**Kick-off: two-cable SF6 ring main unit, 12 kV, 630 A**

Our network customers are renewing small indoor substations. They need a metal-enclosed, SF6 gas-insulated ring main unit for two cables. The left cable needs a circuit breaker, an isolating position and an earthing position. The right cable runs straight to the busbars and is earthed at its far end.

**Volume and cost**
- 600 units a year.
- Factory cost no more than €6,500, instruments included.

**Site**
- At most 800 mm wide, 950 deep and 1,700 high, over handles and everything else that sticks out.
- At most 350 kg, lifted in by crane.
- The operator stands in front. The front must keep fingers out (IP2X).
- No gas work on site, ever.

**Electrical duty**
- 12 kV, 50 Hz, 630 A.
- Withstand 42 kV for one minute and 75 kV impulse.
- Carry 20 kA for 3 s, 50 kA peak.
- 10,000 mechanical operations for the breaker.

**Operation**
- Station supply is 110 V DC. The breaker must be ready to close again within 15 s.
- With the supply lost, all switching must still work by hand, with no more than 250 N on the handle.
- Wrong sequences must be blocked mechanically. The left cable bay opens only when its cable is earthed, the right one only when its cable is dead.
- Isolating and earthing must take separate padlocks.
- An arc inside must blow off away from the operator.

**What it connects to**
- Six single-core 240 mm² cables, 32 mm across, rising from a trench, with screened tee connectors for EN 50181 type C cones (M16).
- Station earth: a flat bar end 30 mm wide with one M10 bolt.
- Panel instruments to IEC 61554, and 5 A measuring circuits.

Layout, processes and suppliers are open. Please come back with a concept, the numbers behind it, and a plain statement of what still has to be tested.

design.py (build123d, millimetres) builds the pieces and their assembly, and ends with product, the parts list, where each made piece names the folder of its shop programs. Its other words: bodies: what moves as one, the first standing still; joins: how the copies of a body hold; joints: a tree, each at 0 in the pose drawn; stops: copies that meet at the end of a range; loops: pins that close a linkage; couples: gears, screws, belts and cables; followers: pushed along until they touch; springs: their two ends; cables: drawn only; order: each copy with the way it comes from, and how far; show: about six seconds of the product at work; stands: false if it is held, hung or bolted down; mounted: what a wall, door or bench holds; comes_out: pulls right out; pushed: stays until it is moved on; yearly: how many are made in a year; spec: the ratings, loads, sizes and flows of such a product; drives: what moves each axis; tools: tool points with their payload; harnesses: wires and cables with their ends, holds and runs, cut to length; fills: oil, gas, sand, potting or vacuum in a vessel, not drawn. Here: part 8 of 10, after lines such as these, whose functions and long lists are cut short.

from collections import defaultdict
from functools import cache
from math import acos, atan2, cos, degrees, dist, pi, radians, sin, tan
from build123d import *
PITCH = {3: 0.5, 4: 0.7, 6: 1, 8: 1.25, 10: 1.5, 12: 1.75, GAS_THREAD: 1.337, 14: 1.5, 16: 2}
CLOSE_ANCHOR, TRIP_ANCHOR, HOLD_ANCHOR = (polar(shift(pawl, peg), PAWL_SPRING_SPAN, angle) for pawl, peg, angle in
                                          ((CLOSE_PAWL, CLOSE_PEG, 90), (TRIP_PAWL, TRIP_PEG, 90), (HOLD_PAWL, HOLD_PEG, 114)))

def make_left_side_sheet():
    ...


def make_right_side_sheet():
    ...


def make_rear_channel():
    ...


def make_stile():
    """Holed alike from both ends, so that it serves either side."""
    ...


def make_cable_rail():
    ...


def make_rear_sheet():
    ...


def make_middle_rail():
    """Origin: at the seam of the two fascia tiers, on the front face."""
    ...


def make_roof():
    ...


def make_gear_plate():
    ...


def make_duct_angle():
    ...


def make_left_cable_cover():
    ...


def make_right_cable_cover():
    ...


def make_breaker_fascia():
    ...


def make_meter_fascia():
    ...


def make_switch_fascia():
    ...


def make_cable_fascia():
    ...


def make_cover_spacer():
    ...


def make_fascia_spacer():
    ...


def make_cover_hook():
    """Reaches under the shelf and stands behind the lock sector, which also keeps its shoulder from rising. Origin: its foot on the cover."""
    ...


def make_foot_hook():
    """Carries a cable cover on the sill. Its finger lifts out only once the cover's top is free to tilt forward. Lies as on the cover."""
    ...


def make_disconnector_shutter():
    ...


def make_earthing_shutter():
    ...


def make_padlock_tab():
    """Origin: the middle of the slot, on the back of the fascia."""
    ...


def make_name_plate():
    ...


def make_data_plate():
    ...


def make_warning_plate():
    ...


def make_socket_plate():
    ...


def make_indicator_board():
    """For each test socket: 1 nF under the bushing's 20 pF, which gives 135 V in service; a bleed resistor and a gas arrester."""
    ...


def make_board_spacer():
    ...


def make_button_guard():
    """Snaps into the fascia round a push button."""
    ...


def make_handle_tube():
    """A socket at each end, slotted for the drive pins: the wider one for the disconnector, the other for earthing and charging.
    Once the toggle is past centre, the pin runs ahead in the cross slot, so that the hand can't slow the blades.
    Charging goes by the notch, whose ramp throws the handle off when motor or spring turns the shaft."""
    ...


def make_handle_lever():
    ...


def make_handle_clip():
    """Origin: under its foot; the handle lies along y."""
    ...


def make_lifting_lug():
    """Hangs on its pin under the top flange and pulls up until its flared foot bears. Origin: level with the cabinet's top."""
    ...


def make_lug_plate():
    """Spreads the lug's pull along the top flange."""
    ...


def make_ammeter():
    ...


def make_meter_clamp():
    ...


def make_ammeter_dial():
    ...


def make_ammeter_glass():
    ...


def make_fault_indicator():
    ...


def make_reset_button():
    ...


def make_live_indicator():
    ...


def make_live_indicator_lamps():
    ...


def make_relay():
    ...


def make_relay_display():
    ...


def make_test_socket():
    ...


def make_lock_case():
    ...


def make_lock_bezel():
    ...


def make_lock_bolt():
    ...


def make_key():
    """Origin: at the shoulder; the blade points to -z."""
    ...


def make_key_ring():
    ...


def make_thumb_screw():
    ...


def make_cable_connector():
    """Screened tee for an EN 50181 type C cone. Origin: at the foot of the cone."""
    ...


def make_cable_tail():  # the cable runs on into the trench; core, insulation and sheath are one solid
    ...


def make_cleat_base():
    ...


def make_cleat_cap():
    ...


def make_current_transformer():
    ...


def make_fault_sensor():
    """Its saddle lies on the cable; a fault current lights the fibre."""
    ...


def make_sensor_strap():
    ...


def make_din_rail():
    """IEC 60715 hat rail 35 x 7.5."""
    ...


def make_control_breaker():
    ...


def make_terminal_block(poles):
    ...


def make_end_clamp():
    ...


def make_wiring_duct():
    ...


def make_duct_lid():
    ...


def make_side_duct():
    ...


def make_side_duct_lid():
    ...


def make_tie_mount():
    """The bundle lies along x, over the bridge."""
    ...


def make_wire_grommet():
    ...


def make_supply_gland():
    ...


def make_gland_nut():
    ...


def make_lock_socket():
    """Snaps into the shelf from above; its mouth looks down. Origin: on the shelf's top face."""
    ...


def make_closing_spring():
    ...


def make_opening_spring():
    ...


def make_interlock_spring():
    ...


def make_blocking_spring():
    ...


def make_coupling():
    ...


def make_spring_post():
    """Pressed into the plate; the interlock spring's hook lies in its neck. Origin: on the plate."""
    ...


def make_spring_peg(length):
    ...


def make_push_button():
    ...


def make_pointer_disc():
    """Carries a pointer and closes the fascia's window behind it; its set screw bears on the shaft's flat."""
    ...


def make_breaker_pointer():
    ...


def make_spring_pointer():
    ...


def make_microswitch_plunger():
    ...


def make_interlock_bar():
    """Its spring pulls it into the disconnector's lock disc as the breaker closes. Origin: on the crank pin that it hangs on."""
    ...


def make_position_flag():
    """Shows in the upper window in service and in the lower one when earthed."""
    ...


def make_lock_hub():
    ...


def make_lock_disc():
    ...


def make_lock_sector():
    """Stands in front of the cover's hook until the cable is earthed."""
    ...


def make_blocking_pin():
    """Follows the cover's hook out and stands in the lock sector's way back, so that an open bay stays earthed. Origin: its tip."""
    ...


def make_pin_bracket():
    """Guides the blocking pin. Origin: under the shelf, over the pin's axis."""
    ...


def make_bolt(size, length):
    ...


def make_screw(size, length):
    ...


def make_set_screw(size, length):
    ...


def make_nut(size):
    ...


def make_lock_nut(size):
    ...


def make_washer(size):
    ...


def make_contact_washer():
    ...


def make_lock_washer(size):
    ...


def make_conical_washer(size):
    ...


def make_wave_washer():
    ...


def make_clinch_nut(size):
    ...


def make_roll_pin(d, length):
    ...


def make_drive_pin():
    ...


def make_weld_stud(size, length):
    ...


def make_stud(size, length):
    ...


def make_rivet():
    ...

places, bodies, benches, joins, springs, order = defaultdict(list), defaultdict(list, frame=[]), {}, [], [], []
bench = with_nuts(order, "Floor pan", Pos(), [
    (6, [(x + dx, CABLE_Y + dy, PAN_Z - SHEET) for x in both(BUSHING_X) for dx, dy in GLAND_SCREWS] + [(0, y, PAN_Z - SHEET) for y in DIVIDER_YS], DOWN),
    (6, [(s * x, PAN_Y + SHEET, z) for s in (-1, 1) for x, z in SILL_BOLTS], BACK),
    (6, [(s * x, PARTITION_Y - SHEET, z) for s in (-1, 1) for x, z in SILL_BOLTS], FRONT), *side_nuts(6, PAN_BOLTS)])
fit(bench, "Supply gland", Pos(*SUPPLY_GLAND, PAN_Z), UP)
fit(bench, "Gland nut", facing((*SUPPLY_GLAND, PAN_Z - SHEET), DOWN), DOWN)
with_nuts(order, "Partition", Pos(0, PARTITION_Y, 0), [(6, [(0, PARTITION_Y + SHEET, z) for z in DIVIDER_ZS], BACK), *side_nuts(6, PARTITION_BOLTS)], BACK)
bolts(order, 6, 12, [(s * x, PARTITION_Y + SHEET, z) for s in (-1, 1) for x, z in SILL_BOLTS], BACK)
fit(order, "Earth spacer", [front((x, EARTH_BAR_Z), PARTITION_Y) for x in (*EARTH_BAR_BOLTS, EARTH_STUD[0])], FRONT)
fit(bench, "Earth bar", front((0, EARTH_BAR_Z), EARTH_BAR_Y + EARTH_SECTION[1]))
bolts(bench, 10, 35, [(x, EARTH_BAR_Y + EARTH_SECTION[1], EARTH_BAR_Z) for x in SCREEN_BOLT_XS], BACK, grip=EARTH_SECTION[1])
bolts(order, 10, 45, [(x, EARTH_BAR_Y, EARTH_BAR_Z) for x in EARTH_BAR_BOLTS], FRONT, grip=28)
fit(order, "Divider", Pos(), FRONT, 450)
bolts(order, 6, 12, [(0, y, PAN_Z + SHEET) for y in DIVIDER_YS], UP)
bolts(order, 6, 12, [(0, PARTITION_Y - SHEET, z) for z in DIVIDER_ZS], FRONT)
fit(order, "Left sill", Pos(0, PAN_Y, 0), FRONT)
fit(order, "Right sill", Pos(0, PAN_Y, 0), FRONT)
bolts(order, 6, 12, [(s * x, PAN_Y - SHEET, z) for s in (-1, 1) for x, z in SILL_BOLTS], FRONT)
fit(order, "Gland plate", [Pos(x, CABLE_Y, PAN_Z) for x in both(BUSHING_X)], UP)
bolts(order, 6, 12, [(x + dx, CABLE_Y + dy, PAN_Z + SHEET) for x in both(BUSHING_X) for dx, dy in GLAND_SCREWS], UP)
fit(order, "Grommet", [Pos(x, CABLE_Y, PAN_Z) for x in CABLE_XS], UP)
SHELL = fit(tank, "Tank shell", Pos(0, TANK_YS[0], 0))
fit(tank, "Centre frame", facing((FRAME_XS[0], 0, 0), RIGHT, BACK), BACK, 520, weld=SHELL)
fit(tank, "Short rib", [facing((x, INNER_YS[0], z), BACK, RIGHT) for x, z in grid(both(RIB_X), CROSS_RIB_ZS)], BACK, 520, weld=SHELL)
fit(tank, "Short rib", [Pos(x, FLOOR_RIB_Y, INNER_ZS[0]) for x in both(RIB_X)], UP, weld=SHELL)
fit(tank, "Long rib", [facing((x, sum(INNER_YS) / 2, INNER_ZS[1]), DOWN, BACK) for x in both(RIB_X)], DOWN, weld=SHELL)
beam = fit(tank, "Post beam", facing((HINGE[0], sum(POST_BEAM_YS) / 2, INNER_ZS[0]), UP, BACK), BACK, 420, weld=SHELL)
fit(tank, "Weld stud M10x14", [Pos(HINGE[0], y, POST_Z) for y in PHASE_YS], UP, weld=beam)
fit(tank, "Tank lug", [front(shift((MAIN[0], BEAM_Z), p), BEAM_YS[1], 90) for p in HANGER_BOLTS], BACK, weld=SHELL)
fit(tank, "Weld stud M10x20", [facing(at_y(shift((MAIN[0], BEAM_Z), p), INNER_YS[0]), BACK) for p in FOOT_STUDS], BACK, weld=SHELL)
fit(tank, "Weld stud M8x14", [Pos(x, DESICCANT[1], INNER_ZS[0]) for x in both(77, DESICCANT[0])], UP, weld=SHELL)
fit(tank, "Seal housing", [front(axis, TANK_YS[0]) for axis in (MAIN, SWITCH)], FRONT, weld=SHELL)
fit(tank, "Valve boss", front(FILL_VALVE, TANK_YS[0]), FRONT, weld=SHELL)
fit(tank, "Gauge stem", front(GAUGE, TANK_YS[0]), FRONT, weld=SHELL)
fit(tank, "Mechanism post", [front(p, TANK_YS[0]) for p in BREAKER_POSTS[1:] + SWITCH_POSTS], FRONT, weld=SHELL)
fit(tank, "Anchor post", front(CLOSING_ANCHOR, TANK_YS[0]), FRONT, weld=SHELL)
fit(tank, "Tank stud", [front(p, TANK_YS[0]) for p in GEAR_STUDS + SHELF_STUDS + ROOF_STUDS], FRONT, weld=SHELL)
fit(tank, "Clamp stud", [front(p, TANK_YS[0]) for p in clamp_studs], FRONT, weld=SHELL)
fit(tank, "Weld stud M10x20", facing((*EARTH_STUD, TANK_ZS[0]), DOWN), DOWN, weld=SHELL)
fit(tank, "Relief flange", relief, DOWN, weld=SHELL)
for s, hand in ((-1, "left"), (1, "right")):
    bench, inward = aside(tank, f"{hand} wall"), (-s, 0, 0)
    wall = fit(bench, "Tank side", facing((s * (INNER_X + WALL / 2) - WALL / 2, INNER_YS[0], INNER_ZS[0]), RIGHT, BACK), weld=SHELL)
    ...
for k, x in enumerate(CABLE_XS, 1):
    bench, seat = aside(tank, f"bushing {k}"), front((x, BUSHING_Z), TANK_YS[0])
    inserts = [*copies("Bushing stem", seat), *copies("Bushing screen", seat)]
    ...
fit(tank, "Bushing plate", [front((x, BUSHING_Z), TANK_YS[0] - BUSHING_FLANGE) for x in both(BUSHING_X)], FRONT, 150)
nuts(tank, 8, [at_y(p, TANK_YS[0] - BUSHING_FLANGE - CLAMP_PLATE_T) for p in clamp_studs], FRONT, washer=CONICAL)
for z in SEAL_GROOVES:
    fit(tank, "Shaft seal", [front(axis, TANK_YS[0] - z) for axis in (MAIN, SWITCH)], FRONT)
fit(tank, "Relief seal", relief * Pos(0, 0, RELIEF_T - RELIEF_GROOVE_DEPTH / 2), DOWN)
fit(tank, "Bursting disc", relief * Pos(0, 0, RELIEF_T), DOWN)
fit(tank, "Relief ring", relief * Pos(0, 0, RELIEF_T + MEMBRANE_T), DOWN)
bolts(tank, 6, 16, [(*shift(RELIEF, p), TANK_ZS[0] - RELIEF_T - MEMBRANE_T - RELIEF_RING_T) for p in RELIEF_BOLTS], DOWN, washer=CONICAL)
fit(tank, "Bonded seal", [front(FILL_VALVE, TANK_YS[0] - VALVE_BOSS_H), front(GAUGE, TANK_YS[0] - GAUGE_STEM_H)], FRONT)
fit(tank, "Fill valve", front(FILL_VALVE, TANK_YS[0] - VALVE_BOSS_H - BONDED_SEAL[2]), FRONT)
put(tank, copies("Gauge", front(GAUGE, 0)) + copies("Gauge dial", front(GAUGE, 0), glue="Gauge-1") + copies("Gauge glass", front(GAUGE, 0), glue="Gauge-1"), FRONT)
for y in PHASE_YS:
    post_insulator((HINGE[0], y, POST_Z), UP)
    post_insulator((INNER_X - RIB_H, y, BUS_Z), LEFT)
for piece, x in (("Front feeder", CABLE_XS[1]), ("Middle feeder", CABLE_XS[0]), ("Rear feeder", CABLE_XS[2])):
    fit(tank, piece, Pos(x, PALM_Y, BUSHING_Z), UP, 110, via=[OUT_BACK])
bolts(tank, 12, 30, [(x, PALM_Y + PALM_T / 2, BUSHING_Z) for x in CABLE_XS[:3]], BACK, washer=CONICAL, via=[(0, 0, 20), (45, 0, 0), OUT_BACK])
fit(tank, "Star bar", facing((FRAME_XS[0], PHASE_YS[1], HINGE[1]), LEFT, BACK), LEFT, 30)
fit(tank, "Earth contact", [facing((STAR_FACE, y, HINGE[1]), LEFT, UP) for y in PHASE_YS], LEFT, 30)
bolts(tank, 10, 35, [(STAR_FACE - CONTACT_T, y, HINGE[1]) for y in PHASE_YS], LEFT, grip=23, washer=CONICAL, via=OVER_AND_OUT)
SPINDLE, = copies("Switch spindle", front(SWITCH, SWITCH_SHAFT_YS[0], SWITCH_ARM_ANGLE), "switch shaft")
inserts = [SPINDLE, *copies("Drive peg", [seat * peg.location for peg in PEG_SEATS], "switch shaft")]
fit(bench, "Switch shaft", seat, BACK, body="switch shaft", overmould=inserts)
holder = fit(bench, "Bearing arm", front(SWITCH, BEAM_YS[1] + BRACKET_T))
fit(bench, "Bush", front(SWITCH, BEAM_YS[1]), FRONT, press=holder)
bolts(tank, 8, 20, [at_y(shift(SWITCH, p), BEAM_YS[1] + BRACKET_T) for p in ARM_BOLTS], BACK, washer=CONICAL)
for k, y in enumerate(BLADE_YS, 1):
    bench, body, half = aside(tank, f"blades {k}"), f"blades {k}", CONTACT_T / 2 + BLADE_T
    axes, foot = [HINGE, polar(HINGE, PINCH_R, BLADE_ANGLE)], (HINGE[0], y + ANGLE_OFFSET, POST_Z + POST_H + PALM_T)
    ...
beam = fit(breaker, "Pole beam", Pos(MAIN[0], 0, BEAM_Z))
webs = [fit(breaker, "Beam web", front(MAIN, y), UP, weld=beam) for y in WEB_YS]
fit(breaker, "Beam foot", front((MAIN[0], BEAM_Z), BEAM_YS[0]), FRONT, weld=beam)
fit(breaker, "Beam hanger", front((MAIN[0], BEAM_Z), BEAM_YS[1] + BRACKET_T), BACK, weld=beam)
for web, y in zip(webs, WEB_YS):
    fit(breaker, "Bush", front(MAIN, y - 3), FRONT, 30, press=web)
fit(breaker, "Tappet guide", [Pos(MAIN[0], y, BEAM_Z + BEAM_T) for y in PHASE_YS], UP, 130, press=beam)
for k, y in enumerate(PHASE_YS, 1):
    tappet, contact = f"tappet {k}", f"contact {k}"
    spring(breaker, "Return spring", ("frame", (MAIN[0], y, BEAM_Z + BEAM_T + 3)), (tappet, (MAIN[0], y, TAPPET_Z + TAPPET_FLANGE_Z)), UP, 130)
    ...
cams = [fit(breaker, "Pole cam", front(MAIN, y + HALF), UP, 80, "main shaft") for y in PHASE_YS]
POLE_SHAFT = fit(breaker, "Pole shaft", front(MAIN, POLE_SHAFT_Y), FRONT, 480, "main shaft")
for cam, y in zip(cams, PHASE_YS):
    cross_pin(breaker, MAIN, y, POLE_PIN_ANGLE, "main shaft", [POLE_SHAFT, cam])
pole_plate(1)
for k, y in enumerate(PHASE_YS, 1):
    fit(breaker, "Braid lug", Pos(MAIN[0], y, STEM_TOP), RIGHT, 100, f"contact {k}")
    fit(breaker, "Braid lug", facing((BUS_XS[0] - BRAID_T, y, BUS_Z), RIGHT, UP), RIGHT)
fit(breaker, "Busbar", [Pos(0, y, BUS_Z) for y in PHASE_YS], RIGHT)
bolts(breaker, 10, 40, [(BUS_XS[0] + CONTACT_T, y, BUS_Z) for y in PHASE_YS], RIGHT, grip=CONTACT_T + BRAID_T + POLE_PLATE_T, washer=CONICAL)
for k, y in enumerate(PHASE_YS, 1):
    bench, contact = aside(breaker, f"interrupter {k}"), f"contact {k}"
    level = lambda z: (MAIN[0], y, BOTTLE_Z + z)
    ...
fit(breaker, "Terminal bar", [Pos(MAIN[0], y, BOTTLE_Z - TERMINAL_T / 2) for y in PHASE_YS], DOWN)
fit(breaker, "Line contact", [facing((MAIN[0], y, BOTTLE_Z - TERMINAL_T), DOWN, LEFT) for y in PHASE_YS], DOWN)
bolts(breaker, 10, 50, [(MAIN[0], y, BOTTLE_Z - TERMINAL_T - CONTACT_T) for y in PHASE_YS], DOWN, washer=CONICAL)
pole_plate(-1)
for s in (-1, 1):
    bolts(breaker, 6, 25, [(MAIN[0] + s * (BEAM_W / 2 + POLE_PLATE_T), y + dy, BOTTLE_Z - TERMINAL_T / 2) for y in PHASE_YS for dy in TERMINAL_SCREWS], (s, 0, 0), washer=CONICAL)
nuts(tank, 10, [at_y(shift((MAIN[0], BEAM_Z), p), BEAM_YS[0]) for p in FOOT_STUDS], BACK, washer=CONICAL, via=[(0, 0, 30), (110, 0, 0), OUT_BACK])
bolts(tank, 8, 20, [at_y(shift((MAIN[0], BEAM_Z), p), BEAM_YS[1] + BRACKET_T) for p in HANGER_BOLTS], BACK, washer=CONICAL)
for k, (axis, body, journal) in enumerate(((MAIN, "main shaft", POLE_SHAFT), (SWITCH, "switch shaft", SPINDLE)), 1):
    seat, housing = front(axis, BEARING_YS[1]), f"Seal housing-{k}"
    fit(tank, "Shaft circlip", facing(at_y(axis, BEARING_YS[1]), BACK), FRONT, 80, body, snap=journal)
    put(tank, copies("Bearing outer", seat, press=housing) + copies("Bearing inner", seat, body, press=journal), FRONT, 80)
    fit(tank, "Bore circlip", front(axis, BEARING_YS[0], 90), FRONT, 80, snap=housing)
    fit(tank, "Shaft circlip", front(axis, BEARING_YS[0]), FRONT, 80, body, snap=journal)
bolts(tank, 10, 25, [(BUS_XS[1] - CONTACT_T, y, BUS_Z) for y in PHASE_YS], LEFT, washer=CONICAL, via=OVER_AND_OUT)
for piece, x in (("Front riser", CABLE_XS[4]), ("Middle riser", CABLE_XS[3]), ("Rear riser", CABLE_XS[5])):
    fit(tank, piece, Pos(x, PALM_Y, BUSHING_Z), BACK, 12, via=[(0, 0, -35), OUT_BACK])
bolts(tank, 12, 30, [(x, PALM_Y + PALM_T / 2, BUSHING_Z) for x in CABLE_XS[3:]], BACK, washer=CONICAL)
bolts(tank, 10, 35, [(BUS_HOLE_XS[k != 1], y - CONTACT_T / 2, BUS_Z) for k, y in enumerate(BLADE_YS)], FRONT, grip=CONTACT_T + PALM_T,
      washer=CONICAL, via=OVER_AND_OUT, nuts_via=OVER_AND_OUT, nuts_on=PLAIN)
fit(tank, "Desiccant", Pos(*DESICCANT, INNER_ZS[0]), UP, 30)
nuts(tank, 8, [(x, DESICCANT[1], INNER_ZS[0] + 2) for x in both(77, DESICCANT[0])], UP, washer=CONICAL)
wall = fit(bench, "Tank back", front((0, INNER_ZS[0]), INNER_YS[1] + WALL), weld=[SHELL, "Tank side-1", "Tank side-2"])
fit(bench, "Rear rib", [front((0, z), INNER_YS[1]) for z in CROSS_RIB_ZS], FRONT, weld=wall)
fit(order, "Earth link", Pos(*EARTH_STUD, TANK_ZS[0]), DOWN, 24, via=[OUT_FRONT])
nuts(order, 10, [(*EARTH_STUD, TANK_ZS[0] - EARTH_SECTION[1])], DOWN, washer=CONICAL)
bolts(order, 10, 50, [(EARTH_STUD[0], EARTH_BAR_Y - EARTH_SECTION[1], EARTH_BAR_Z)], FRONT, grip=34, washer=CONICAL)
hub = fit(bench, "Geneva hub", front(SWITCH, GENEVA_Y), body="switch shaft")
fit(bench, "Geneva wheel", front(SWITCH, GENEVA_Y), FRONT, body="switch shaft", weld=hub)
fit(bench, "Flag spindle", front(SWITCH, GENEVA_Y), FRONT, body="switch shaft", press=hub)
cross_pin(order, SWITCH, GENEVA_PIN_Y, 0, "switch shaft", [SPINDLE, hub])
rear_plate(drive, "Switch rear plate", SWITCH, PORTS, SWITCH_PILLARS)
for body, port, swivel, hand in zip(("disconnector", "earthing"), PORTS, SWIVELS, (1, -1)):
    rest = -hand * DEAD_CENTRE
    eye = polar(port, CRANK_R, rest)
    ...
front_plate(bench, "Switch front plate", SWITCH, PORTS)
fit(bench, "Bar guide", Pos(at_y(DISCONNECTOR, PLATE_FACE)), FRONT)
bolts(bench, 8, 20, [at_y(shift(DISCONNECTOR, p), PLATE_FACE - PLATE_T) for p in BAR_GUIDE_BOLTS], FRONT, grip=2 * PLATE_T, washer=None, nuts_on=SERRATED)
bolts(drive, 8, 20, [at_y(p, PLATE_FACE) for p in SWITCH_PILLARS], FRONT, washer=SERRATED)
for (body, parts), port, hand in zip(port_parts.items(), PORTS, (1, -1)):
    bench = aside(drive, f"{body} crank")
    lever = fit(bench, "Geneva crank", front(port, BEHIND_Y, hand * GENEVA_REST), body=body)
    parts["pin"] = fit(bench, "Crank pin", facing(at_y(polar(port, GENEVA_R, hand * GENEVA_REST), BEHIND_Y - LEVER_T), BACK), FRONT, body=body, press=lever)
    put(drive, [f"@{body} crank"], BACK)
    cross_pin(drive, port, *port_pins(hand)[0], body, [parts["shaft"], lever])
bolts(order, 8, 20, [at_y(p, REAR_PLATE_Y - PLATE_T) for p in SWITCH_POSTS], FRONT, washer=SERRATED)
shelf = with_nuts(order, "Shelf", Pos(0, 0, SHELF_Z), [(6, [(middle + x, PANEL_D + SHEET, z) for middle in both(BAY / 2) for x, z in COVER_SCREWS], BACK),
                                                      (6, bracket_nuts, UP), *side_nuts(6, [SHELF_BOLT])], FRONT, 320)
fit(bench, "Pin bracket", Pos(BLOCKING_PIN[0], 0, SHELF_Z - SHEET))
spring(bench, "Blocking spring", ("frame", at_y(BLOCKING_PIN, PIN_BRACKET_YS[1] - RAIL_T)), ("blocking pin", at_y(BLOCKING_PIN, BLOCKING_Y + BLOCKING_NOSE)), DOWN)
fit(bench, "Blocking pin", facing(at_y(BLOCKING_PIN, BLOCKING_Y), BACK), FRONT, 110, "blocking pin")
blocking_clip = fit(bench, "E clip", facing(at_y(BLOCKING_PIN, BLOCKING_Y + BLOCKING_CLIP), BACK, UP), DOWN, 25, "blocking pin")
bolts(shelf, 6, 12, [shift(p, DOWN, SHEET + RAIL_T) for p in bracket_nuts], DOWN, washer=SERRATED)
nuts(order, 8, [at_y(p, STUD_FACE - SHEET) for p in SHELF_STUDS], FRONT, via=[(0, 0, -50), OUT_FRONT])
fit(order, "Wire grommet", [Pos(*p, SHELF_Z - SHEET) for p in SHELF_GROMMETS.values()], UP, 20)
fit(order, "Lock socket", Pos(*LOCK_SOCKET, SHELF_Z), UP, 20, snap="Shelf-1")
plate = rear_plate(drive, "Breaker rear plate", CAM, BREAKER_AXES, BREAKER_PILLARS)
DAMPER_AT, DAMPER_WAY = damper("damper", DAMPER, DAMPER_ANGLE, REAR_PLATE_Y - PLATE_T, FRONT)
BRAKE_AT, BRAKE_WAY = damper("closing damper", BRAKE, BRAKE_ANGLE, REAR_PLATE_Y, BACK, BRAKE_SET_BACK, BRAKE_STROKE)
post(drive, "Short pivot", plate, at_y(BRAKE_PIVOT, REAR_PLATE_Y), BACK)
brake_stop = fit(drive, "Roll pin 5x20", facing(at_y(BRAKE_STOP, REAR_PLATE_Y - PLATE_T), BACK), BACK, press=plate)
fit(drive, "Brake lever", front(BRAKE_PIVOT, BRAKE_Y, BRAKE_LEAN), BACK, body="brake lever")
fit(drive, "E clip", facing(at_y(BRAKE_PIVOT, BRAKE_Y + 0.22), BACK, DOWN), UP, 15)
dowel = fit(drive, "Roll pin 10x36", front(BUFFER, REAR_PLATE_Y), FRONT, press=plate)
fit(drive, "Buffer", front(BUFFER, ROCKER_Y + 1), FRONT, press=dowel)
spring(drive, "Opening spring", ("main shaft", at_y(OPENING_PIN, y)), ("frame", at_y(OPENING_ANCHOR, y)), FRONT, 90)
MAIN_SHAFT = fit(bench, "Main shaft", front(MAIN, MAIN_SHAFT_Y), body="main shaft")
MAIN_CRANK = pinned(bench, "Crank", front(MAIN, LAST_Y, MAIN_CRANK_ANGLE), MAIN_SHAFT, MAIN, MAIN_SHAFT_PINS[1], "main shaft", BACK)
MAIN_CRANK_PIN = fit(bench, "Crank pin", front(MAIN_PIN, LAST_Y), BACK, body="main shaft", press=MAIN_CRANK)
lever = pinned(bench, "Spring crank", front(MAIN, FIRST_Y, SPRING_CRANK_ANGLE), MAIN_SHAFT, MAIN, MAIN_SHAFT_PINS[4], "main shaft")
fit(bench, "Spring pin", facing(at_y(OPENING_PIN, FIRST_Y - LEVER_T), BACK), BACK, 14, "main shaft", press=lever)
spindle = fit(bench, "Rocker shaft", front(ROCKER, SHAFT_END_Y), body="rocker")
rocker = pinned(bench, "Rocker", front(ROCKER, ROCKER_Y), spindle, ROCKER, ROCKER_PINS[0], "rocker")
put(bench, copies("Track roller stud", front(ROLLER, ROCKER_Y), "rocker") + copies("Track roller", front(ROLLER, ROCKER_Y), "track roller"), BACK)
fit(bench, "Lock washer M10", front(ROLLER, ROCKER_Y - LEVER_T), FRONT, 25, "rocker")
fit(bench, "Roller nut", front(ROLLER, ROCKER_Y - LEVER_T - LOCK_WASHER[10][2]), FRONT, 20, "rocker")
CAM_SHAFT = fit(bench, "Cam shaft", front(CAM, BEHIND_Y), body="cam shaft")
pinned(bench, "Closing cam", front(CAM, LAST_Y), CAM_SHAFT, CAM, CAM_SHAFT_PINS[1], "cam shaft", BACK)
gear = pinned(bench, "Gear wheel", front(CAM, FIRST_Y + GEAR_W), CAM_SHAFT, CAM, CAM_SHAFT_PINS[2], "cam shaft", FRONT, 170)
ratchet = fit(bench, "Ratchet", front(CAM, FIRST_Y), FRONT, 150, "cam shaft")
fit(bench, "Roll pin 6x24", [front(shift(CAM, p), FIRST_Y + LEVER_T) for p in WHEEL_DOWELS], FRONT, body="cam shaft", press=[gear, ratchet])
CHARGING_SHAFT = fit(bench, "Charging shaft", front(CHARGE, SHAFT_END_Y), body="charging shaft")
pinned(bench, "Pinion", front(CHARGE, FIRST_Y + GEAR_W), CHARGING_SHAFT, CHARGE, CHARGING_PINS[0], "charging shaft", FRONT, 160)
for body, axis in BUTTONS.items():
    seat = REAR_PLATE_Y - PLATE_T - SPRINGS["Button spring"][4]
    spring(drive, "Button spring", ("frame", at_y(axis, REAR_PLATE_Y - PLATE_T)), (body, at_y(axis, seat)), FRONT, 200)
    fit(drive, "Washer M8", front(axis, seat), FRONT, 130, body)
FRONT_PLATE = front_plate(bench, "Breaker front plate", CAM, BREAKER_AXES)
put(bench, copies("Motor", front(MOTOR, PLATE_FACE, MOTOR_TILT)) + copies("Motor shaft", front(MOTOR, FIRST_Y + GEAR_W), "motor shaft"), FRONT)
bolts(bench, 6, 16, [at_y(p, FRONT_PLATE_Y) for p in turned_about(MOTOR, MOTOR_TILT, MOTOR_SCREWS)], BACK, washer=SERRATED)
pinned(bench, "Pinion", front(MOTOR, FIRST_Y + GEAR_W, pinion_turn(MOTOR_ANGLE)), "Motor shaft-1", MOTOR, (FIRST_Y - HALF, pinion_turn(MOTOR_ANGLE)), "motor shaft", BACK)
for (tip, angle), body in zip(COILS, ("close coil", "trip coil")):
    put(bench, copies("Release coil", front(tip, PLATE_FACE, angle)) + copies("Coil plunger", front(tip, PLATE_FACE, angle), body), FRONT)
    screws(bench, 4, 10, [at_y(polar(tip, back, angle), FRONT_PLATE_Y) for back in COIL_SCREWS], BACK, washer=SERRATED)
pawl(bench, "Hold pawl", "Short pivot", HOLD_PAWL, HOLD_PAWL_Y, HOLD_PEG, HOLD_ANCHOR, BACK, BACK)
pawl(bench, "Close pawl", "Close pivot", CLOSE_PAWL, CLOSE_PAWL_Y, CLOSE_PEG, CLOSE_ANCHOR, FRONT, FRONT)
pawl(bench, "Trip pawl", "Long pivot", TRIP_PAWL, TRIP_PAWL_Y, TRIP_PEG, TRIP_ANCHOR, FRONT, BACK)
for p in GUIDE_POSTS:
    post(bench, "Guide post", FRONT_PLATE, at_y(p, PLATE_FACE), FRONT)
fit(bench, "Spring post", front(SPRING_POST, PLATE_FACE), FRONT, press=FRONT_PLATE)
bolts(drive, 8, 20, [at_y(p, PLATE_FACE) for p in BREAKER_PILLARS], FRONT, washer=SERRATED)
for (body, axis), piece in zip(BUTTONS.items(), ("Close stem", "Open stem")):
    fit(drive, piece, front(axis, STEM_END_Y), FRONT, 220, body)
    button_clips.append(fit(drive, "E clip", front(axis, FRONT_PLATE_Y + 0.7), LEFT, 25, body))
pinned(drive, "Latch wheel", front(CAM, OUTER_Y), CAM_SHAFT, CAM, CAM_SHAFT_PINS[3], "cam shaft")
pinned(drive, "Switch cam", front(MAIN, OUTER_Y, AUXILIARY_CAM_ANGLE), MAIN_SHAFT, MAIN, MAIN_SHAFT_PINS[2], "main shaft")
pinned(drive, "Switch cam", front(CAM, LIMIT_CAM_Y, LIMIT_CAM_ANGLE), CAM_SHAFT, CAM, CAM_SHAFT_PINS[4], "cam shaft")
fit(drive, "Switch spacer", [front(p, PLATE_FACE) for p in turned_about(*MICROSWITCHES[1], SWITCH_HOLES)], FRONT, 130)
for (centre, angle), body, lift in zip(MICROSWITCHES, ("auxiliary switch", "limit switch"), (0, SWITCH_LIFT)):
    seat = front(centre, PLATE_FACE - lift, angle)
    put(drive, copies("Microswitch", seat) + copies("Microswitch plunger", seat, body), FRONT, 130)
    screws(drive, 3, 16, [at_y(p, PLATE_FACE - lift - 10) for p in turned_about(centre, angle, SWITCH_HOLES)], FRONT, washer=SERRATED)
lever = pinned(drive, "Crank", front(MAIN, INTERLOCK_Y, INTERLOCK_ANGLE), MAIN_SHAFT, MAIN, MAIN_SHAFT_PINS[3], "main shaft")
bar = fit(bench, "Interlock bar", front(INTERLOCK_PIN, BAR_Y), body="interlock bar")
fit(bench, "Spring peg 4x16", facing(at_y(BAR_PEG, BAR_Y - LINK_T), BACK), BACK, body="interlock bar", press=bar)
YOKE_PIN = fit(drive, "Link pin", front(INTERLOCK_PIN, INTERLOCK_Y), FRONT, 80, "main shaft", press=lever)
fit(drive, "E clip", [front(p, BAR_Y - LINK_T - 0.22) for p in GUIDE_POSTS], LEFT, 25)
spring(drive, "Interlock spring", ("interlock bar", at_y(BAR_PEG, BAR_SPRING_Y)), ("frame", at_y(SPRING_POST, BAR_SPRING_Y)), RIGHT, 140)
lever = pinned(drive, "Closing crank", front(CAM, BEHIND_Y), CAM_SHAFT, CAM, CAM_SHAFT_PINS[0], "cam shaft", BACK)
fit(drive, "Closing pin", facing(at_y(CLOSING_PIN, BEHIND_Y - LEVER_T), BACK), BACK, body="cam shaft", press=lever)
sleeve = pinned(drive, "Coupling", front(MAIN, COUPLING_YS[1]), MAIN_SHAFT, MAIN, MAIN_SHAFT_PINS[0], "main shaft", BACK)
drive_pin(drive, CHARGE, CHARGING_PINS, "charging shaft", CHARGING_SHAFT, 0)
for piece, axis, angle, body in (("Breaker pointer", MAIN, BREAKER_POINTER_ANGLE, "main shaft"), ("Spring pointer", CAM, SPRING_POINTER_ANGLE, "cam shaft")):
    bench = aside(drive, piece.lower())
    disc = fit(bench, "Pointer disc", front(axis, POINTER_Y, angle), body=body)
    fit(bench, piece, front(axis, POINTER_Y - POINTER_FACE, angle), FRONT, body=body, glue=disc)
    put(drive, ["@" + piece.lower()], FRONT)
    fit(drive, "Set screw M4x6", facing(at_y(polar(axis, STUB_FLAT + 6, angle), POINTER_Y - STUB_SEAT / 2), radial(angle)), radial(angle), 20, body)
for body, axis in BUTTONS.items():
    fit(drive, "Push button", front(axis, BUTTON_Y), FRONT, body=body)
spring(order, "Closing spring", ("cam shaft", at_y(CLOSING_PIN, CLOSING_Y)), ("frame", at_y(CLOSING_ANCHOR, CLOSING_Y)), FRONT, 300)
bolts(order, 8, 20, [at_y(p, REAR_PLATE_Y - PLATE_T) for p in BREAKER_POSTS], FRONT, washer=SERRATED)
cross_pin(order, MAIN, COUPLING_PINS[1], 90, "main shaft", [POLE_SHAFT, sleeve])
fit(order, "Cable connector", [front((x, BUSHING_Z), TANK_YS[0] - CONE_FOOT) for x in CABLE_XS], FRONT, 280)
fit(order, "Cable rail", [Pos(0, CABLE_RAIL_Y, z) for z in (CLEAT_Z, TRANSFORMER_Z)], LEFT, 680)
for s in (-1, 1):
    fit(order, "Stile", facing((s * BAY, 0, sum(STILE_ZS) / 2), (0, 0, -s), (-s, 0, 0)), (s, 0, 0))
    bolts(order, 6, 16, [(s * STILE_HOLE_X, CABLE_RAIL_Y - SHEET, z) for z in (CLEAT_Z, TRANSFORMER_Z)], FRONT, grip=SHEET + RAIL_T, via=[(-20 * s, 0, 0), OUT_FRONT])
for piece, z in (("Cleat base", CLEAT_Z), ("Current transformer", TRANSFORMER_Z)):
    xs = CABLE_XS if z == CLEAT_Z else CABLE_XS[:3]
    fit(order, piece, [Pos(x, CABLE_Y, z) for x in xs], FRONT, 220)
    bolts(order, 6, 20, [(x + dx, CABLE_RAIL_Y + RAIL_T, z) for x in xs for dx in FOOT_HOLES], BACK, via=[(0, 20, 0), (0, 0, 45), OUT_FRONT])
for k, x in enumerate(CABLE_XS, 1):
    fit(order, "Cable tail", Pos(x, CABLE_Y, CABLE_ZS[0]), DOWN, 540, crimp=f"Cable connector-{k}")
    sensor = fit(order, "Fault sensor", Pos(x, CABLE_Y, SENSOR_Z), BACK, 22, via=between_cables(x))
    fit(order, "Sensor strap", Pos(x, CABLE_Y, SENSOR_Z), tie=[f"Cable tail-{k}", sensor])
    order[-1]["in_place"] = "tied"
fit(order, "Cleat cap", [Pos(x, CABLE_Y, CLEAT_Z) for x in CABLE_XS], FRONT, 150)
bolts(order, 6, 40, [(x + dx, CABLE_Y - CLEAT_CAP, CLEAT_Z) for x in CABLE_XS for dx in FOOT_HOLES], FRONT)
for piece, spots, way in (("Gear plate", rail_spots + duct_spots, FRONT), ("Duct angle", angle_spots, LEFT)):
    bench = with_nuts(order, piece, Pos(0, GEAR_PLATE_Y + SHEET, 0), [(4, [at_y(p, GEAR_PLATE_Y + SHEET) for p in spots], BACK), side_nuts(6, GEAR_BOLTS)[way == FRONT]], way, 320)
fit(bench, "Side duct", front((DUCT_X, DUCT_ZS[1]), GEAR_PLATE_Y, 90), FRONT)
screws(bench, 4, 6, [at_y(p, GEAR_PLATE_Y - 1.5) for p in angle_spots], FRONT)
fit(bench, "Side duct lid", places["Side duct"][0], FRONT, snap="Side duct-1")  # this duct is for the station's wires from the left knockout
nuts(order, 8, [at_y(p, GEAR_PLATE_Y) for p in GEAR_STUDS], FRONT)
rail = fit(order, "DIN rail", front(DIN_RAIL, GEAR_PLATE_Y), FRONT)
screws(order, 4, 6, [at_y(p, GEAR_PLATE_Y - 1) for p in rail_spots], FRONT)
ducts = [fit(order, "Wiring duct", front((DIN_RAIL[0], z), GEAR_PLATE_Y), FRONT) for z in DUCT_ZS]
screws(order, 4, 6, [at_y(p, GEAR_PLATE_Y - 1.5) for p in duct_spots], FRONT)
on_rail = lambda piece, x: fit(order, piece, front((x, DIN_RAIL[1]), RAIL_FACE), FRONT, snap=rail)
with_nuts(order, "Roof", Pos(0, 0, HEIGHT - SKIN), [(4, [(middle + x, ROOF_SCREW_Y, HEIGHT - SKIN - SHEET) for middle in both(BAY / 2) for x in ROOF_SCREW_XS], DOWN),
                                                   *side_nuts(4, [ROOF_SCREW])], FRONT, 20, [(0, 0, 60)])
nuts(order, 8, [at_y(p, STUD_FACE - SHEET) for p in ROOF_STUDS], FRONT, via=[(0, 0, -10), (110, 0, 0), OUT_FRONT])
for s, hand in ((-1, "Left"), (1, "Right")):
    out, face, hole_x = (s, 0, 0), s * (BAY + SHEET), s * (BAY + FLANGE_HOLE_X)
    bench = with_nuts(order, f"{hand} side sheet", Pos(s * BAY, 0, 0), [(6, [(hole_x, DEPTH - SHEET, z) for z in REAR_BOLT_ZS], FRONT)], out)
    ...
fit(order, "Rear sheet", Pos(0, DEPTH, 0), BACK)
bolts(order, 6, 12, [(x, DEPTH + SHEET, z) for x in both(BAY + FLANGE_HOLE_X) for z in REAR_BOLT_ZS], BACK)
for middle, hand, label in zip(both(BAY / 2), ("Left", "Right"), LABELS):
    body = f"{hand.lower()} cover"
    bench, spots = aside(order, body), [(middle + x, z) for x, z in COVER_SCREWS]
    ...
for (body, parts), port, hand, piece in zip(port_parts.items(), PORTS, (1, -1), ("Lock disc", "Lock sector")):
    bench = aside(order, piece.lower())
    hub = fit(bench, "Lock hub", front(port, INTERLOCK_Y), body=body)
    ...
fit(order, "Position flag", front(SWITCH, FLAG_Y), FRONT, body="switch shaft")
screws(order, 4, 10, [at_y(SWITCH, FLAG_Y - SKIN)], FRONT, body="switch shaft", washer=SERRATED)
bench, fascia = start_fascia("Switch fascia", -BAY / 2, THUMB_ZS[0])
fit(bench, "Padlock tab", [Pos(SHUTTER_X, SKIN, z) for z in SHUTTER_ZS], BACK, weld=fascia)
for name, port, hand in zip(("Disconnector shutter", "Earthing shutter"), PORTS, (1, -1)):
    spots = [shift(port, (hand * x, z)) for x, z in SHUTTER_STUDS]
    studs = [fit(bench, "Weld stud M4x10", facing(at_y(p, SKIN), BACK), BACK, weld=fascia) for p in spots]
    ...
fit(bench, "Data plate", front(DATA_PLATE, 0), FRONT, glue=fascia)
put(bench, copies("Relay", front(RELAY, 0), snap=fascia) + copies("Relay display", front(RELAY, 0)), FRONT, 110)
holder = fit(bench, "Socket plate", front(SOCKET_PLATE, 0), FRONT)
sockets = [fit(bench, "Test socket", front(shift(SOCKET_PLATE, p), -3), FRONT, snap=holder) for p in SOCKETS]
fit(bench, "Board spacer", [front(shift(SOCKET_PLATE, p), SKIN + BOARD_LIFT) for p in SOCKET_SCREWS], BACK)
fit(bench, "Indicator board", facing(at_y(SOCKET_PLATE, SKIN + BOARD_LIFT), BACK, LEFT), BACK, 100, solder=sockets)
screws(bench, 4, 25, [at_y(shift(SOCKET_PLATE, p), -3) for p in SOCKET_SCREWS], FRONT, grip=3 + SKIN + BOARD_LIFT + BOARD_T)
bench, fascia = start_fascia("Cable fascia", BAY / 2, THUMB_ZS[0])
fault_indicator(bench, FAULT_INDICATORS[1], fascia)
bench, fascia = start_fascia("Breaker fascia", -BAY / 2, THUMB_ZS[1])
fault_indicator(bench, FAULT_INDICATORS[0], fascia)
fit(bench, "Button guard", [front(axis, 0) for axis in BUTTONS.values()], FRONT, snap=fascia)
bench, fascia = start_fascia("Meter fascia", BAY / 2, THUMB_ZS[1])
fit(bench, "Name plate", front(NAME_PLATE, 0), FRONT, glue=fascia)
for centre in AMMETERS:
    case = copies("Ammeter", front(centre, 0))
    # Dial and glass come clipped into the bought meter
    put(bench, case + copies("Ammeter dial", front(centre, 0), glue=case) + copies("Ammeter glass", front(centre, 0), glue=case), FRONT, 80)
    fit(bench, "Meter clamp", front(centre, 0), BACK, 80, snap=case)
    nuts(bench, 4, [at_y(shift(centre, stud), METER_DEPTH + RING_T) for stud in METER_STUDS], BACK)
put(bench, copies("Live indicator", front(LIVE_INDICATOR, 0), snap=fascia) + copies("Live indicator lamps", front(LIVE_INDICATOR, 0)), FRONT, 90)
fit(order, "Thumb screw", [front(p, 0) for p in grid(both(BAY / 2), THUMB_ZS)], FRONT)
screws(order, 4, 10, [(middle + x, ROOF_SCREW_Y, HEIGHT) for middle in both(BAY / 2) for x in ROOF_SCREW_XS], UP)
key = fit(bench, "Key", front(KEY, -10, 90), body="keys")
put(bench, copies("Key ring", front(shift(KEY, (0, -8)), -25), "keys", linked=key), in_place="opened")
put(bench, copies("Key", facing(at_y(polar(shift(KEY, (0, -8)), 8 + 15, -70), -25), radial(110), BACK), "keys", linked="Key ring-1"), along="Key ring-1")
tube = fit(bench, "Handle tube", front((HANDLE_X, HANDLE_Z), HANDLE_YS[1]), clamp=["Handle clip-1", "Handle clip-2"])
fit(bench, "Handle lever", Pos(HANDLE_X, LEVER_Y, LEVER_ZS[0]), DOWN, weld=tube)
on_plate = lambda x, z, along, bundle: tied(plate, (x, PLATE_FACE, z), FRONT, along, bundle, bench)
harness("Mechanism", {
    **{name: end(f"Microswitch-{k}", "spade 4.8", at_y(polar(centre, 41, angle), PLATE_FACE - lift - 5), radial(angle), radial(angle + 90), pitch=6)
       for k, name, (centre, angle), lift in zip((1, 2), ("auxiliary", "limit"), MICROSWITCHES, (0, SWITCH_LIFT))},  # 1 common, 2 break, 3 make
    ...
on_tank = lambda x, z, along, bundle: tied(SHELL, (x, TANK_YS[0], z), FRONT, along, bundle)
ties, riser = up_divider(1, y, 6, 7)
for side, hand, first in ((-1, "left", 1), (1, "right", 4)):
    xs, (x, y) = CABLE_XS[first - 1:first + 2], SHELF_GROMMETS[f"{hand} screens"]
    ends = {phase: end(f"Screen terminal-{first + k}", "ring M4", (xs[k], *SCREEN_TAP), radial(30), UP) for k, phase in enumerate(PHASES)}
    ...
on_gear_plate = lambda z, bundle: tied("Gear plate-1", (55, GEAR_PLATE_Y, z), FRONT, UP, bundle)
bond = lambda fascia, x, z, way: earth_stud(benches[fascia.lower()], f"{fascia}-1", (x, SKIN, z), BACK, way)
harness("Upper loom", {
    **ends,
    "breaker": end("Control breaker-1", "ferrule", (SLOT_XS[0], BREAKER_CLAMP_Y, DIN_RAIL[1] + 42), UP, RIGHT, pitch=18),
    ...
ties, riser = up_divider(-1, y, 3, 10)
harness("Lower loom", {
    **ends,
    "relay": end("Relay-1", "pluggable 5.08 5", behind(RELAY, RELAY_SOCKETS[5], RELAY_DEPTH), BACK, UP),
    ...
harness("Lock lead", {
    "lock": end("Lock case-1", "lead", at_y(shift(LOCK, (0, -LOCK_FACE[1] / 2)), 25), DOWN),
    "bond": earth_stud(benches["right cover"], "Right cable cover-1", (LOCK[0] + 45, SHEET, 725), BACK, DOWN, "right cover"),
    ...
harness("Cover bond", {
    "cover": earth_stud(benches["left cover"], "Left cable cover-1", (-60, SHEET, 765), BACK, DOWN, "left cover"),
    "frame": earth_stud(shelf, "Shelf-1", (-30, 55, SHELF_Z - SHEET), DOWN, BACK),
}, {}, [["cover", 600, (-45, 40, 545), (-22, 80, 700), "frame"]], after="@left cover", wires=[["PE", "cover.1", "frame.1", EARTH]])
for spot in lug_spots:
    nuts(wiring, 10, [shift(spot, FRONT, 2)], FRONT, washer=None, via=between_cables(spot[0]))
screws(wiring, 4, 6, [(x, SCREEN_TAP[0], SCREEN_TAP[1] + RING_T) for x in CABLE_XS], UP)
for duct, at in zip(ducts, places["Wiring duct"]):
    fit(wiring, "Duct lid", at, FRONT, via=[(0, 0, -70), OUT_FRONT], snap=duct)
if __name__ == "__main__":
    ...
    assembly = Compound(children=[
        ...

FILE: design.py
        *[at * make_microswitch_plunger() for at in places["Microswitch plunger"]],  # Microswitch plunger
        places["Interlock bar"][0] * make_interlock_bar(),  # Interlock bar-1
        places["Spring post"][0] * make_spring_post(),  # Spring post-1
        places["Interlock spring"][0] * make_interlock_spring(),  # Interlock spring-1
        places["Coupling"][0] * make_coupling(),  # Coupling-1
        places["Breaker pointer"][0] * make_breaker_pointer(),  # Breaker pointer-1
        *[at * make_pointer_disc() for at in places["Pointer disc"]],  # Pointer disc
        places["Spring pointer"][0] * make_spring_pointer(),  # Spring pointer-1
        *[at * make_push_button() for at in places["Push button"]],  # Push button
        places["Closing spring"][0] * make_closing_spring(),  # Closing spring-1
        places["Opening spring"][0] * make_opening_spring(),  # Opening spring-1
        *[at * make_cable_connector() for at in places["Cable connector"]],  # Cable connector
        *[at * make_cable_rail() for at in places["Cable rail"]],  # Cable rail
        *[at * make_stile() for at in places["Stile"]],  # Stile
        *[at * make_cleat_base() for at in places["Cleat base"]],  # Cleat base
        *[at * make_current_transformer() for at in places["Current transformer"]],  # Current transformer
        *[at * make_cable_tail() for at in places["Cable tail"]],  # Cable tail
        *[at * make_cleat_cap() for at in places["Cleat cap"]],  # Cleat cap
        places["Gear plate"][0] * make_gear_plate(),  # Gear plate-1
        places["Duct angle"][0] * make_duct_angle(),  # Duct angle-1
        places["Side duct"][0] * make_side_duct(),  # Side duct-1
        places["Side duct lid"][0] * make_side_duct_lid(),  # Side duct lid-1
        *[at * make_wiring_duct() for at in places["Wiring duct"]],  # Wiring duct
        places["DIN rail"][0] * make_din_rail(),  # DIN rail-1
        places["Control breaker"][0] * make_control_breaker(),  # Control breaker-1
        places["Terminal"][0] * make_terminal_block(4),  # Terminal-1
        *[at * make_terminal_block(4) for at in places["Supply block"]],  # Supply block
        places["Earth block"][0] * make_terminal_block(4),  # Earth block-1
        *[at * make_terminal_block(4) for at in places["Test block"]],  # Test block
        *[at * make_end_clamp() for at in places["End clamp"]],  # End clamp
        *[at * make_duct_lid() for at in places["Duct lid"]],  # Duct lid
        *[at * make_tie_mount() for at in places["Tie mount"]],  # Tie mount
        *[at * make_wire_grommet() for at in places["Wire grommet"]],  # Wire grommet
        places["Supply gland"][0] * make_supply_gland(),  # Supply gland-1
        places["Gland nut"][0] * make_gland_nut(),  # Gland nut-1
        places["Lock socket"][0] * make_lock_socket(),  # Lock socket-1
        *[at * make_fault_sensor() for at in places["Fault sensor"]],  # Fault sensor
        *[at * make_sensor_strap() for at in places["Sensor strap"]],  # Sensor strap
        places["Roof"][0] * make_roof(),  # Roof-1
        places["Left side sheet"][0] * make_left_side_sheet(),  # Left side sheet-1
        *[at * make_lifting_lug() for at in places["Lifting lug"]],  # Lifting lug
        *[at * make_lug_plate() for at in places["Lug plate"]],  # Lug plate
        *[at * make_handle_clip() for at in places["Handle clip"]],  # Handle clip
        *[at * make_rivet() for at in places["Rivet"]],  # Rivet
        places["Rear channel"][0] * make_rear_channel(),  # Rear channel-1
        places["Middle rail"][0] * make_middle_rail(),  # Middle rail-1
        places["Right side sheet"][0] * make_right_side_sheet(),  # Right side sheet-1
        places["Rear sheet"][0] * make_rear_sheet(),  # Rear sheet-1
        places["Left cable cover"][0] * make_left_cable_cover(),  # Left cable cover-1
        *[at * make_cover_spacer() for at in places["Cover spacer"]],  # Cover spacer
        places["Cover hook"][0] * make_cover_hook(),  # Cover hook-1
        *[at * make_foot_hook() for at in places["Foot hook"]],  # Foot hook
        *[at * make_warning_plate() for at in places["Warning plate"]],  # Warning plate
        places["Right cable cover"][0] * make_right_cable_cover(),  # Right cable cover-1
        places["Lock case"][0] * make_lock_case(),  # Lock case-1
        places["Lock bolt"][0] * make_lock_bolt(),  # Lock bolt-1
        places["Lock bezel"][0] * make_lock_bezel(),  # Lock bezel-1
        *[at * make_lock_hub() for at in places["Lock hub"]],  # Lock hub
        places["Lock disc"][0] * make_lock_disc(),  # Lock disc-1
        places["Lock sector"][0] * make_lock_sector(),  # Lock sector-1
        places["Pin bracket"][0] * make_pin_bracket(),  # Pin bracket-1
        places["Blocking pin"][0] * make_blocking_pin(),  # Blocking pin-1
        places["Blocking spring"][0] * make_blocking_spring(),  # Blocking spring-1
        places["Position flag"][0] * make_position_flag(),  # Position flag-1
        places["Switch fascia"][0] * make_switch_fascia(),  # Switch fascia-1
        *[at * make_fascia_spacer() for at in places["Fascia spacer"]],  # Fascia spacer
        *[at * make_padlock_tab() for at in places["Padlock tab"]],  # Padlock tab
        places["Disconnector shutter"][0] * make_disconnector_shutter(),  # Disconnector shutter-1
        *[at * make_wave_washer() for at in places["Wave washer"]],  # Wave washer
        places["Earthing shutter"][0] * make_earthing_shutter(),  # Earthing shutter-1
        places["Data plate"][0] * make_data_plate(),  # Data plate-1
        places["Relay"][0] * make_relay(),  # Relay-1
        places["Relay display"][0] * make_relay_display(),  # Relay display-1
        places["Socket plate"][0] * make_socket_plate(),  # Socket plate-1
        *[at * make_test_socket() for at in places["Test socket"]],  # Test socket
        *[at * make_board_spacer() for at in places["Board spacer"]],  # Board spacer
        places["Indicator board"][0] * make_indicator_board(),  # Indicator board-1
        places["Cable fascia"][0] * make_cable_fascia(),  # Cable fascia-1
        *[at * make_fault_indicator() for at in places["Fault indicator"]],  # Fault indicator
        *[at * make_reset_button() for at in places["Reset button"]],  # Reset button
        places["Breaker fascia"][0] * make_breaker_fascia(),  # Breaker fascia-1
        *[at * make_button_guard() for at in places["Button guard"]],  # Button guard
        places["Meter fascia"][0] * make_meter_fascia(),  # Meter fascia-1
        places["Name plate"][0] * make_name_plate(),  # Name plate-1
        *[at * make_ammeter() for at in places["Ammeter"]],  # Ammeter
        *[at * make_ammeter_dial() for at in places["Ammeter dial"]],  # Ammeter dial
        *[at * make_ammeter_glass() for at in places["Ammeter glass"]],  # Ammeter glass
        *[at * make_meter_clamp() for at in places["Meter clamp"]],  # Meter clamp
        places["Live indicator"][0] * make_live_indicator(),  # Live indicator-1
        places["Live indicator lamps"][0] * make_live_indicator_lamps(),  # Live indicator lamps-1
        *[at * make_thumb_screw() for at in places["Thumb screw"]],  # Thumb screw
        *[at * make_key() for at in places["Key"]],  # Key
        places["Key ring"][0] * make_key_ring(),  # Key ring-1
        places["Handle tube"][0] * make_handle_tube(),  # Handle tube-1
        places["Handle lever"][0] * make_handle_lever(),  # Handle lever-1
        *[at * make_bolt(10, 25) for at in places["Bolt M10x25"]],  # Bolt M10x25
        *[at * make_bolt(10, 35) for at in places["Bolt M10x35"]],  # Bolt M10x35
        *[at * make_bolt(10, 40) for at in places["Bolt M10x40"]],  # Bolt M10x40
        *[at * make_bolt(10, 45) for at in places["Bolt M10x45"]],  # Bolt M10x45
        *[at * make_bolt(10, 50) for at in places["Bolt M10x50"]],  # Bolt M10x50
        *[at * make_bolt(12, 30) for at in places["Bolt M12x30"]],  # Bolt M12x30
        *[at * make_bolt(6, 12) for at in places["Bolt M6x12"]],  # Bolt M6x12
        *[at * make_bolt(6, 16) for at in places["Bolt M6x16"]],  # Bolt M6x16
        *[at * make_bolt(6, 20) for at in places["Bolt M6x20"]],  # Bolt M6x20
        *[at * make_bolt(6, 25) for at in places["Bolt M6x25"]],  # Bolt M6x25
        *[at * make_bolt(6, 40) for at in places["Bolt M6x40"]],  # Bolt M6x40
        *[at * make_bolt(8, 16) for at in places["Bolt M8x16"]],  # Bolt M8x16
        *[at * make_bolt(8, 20) for at in places["Bolt M8x20"]],  # Bolt M8x20
        *[at * make_bolt(8, 25) for at in places["Bolt M8x25"]],  # Bolt M8x25
        *[at * make_bolt(8, 45) for at in places["Bolt M8x45"]],  # Bolt M8x45
        *[at * make_clinch_nut(4) for at in places["Clinch nut M4"]],  # Clinch nut M4
        *[at * make_clinch_nut(6) for at in places["Clinch nut M6"]],  # Clinch nut M6
        *[at * make_conical_washer(6) for at in places["Conical washer M6"]],  # Conical washer M6
        *[at * make_conical_washer(8) for at in places["Conical washer M8"]],  # Conical washer M8
        *[at * make_conical_washer(10) for at in places["Conical washer M10"]],  # Conical washer M10
        *[at * make_conical_washer(12) for at in places["Conical washer M12"]],  # Conical washer M12
        *[at * make_drive_pin() for at in places["Drive pin"]],  # Drive pin
        *[at * make_roll_pin(8, 30) for at in places["Roll pin 8x30"]],  # Roll pin 8x30
        places["Roll pin 10x36"][0] * make_roll_pin(10, 36),  # Roll pin 10x36-1
        *[at * make_roll_pin(6, 24) for at in places["Roll pin 6x24"]],  # Roll pin 6x24
        *[at * make_lock_nut(4) for at in places["Lock nut M4"]],  # Lock nut M4
        *[at * make_lock_nut(8) for at in places["Lock nut M8"]],  # Lock nut M8
        places["Roller nut"][0] * make_nut(10),  # Roller nut-1
        *[at * make_nut(10) for at in places["Nut M10"]],  # Nut M10
        *[at * make_nut(4) for at in places["Nut M4"]],  # Nut M4
        *[at * make_nut(6) for at in places["Nut M6"]],  # Nut M6
        *[at * make_nut(8) for at in places["Nut M8"]],  # Nut M8
        *[at * make_roll_pin(4, 14) for at in places["Roll pin 4x14"]],  # Roll pin 4x14
        places["Roll pin 5x20"][0] * make_roll_pin(5, 20),  # Roll pin 5x20-1
        *[at * make_roll_pin(5, 30) for at in places["Roll pin 5x30"]],  # Roll pin 5x30
        *[at * make_roll_pin(8, 38) for at in places["Roll pin 8x38"]],  # Roll pin 8x38
        *[at * make_screw(3, 16) for at in places["Screw M3x16"]],  # Screw M3x16
        *[at * make_screw(4, 10) for at in places["Screw M4x10"]],  # Screw M4x10
        *[at * make_screw(4, 25) for at in places["Screw M4x25"]],  # Screw M4x25
        *[at * make_screw(4, 6) for at in places["Screw M4x6"]],  # Screw M4x6
        *[at * make_screw(6, 30) for at in places["Screw M6x30"]],  # Screw M6x30
        *[at * make_set_screw(4, 6) for at in places["Set screw M4x6"]],  # Set screw M4x6
        *[at * make_spring_peg(16) for at in places["Spring peg 4x16"]],  # Spring peg 4x16
        *[at * make_spring_peg(27) for at in places["Spring peg 4x27"]],  # Spring peg 4x27
        *[at * make_stud(10, 38) for at in places["Stud M10x38"]],  # Stud M10x38
        *[at * make_washer(10) for at in places["Washer M10"]],  # Washer M10
        *[at * make_washer(6) for at in places["Washer M6"]],  # Washer M6
        *[at * make_washer(4) for at in places["Washer M4"]],  # Washer M4
        *[at * make_washer(8) for at in places["Washer M8"]],  # Washer M8
        *[at * make_weld_stud(10, 14) for at in places["Weld stud M10x14"]],  # Weld stud M10x14
        *[at * make_weld_stud(10, 20) for at in places["Weld stud M10x20"]],  # Weld stud M10x20
        *[at * make_weld_stud(4, 10) for at in places["Weld stud M4x10"]],  # Weld stud M4x10
        *[at * make_weld_stud(6, 12) for at in places["Weld stud M6x12"]],  # Weld stud M6x12
        *[at * make_contact_washer() for at in places["Contact washer"]],  # Contact washer
        *[at * make_lock_washer(3) for at in places["Lock washer M3"]],  # Lock washer M3
        *[at * make_lock_washer(4) for at in places["Lock washer M4"]],  # Lock washer M4
        *[at * make_lock_washer(6) for at in places["Lock washer M6"]],  # Lock washer M6
        *[at * make_lock_washer(8) for at in places["Lock washer M8"]],  # Lock washer M8
        places["Lock washer M10"][0] * make_lock_washer(10),  # Lock washer M10-1
        *[at * make_weld_stud(8, 14) for at in places["Weld stud M8x14"]],  # Weld stud M8x14
    ])


# ================================================================ The product

def made(material, finish, *names, **words):
    return {name: {"folder": name.lower().replace(" ", "_"), "material": material, "finish": finish, **words} for name in names}


def bought(name, finish, material, **grams):
    return {piece.replace("_", " "): {"bought": name, "finish": finish, "material": material, "grams": g} for piece, g in grams.items()}


def thread(male, d, start, end):
    """Along z where start and end are numbers."""
    start, end = (p if isinstance(p, tuple) else (0, 0, p) for p in (start, end))
    return {"male": male, "d": d, "pitch": PITCH[d], "from": start, "to": end}


GREY, SIDE_GREY, DARK, ZINC, STAINLESS, RESIN = "#b0b7c1 paint", "#a3a8ab paint", "#33363f paint", "zinc steel", "stainless steel", "#6b2320 plastic"
STANDARD = {"Bolt": "ISO4017", "Screw": "ISO7045", "Set screw": "ISO4026", "Nut": "ISO4032", "Lock nut": "ISO10511", "Washer": "ISO7089", "Clinch nut": "CLINCH", "Stud": "ROD"}
GAUGE_UNIT, AMMETER_UNIT = "SF6 pressure gauge 63 mm, -1 to 1.5 bar, G1/4", "panel ammeter 48 x 48, 600/5 A"
RELAY_UNIT, FAULT_UNIT, LIVE_UNIT = "overcurrent relay 72 x 144, 110 V DC 5 W", "cable fault indicator 96 x 48, 110 V DC 1 W", "live line indicator 96 x 48, 110 V DC 2 W"
LOCK_UNIT = "solenoid cabinet lock 110 V DC 5 W"

pieces = {
    **made("steel DC01", SIDE_GREY, "Left side sheet", "Right side sheet", "Rear sheet", "Roof"),
    **made("steel DC01", GREY, "Left cable cover", "Right cable cover", "Left sill", "Right sill", "Divider", "Shelf", "Middle rail", "Cover hook", "Foot hook"),
    **made("mild steel S235", GREY, "Cover spacer"), **made("mild steel S235", DARK, "Fascia spacer"),
    **made("steel DC01", DARK, "Breaker fascia", "Meter fascia", "Switch fascia", "Cable fascia"),
    **made("galvanised steel DX51D", ZINC, "Floor pan", "Rear channel", "Partition", "Stile", "Cable rail", "Gear plate", "Duct angle", "Pin bracket"),
    **made("aluminium 5052-H32", "aluminium", "Gland plate", "Name plate"),
    **made("aluminium 5052-H32", "#d8bf1a paint", "Warning plate"),
    **made("aluminium 5052-H32", "white paint", "Position flag", "Breaker pointer", "Spring pointer"),
    **made("brass C260", "brass", "Data plate", "Bushing screen"),
    **made("brass C360", "brass", "Insert", "Screen terminal", "Earth spacer"),
    **made("acetal (POM)", "black plastic", "Socket plate", "Button guard", "Push button"),
    **made("aluminium 6061-T6", "black paint", "Pointer disc"),
    **made("PA6 cast", "white plastic", "Stem guide"), **made("PEEK", "#c8b89a plastic", "Drive peg"),
    **made("FR4", "green plastic", "Indicator board"),
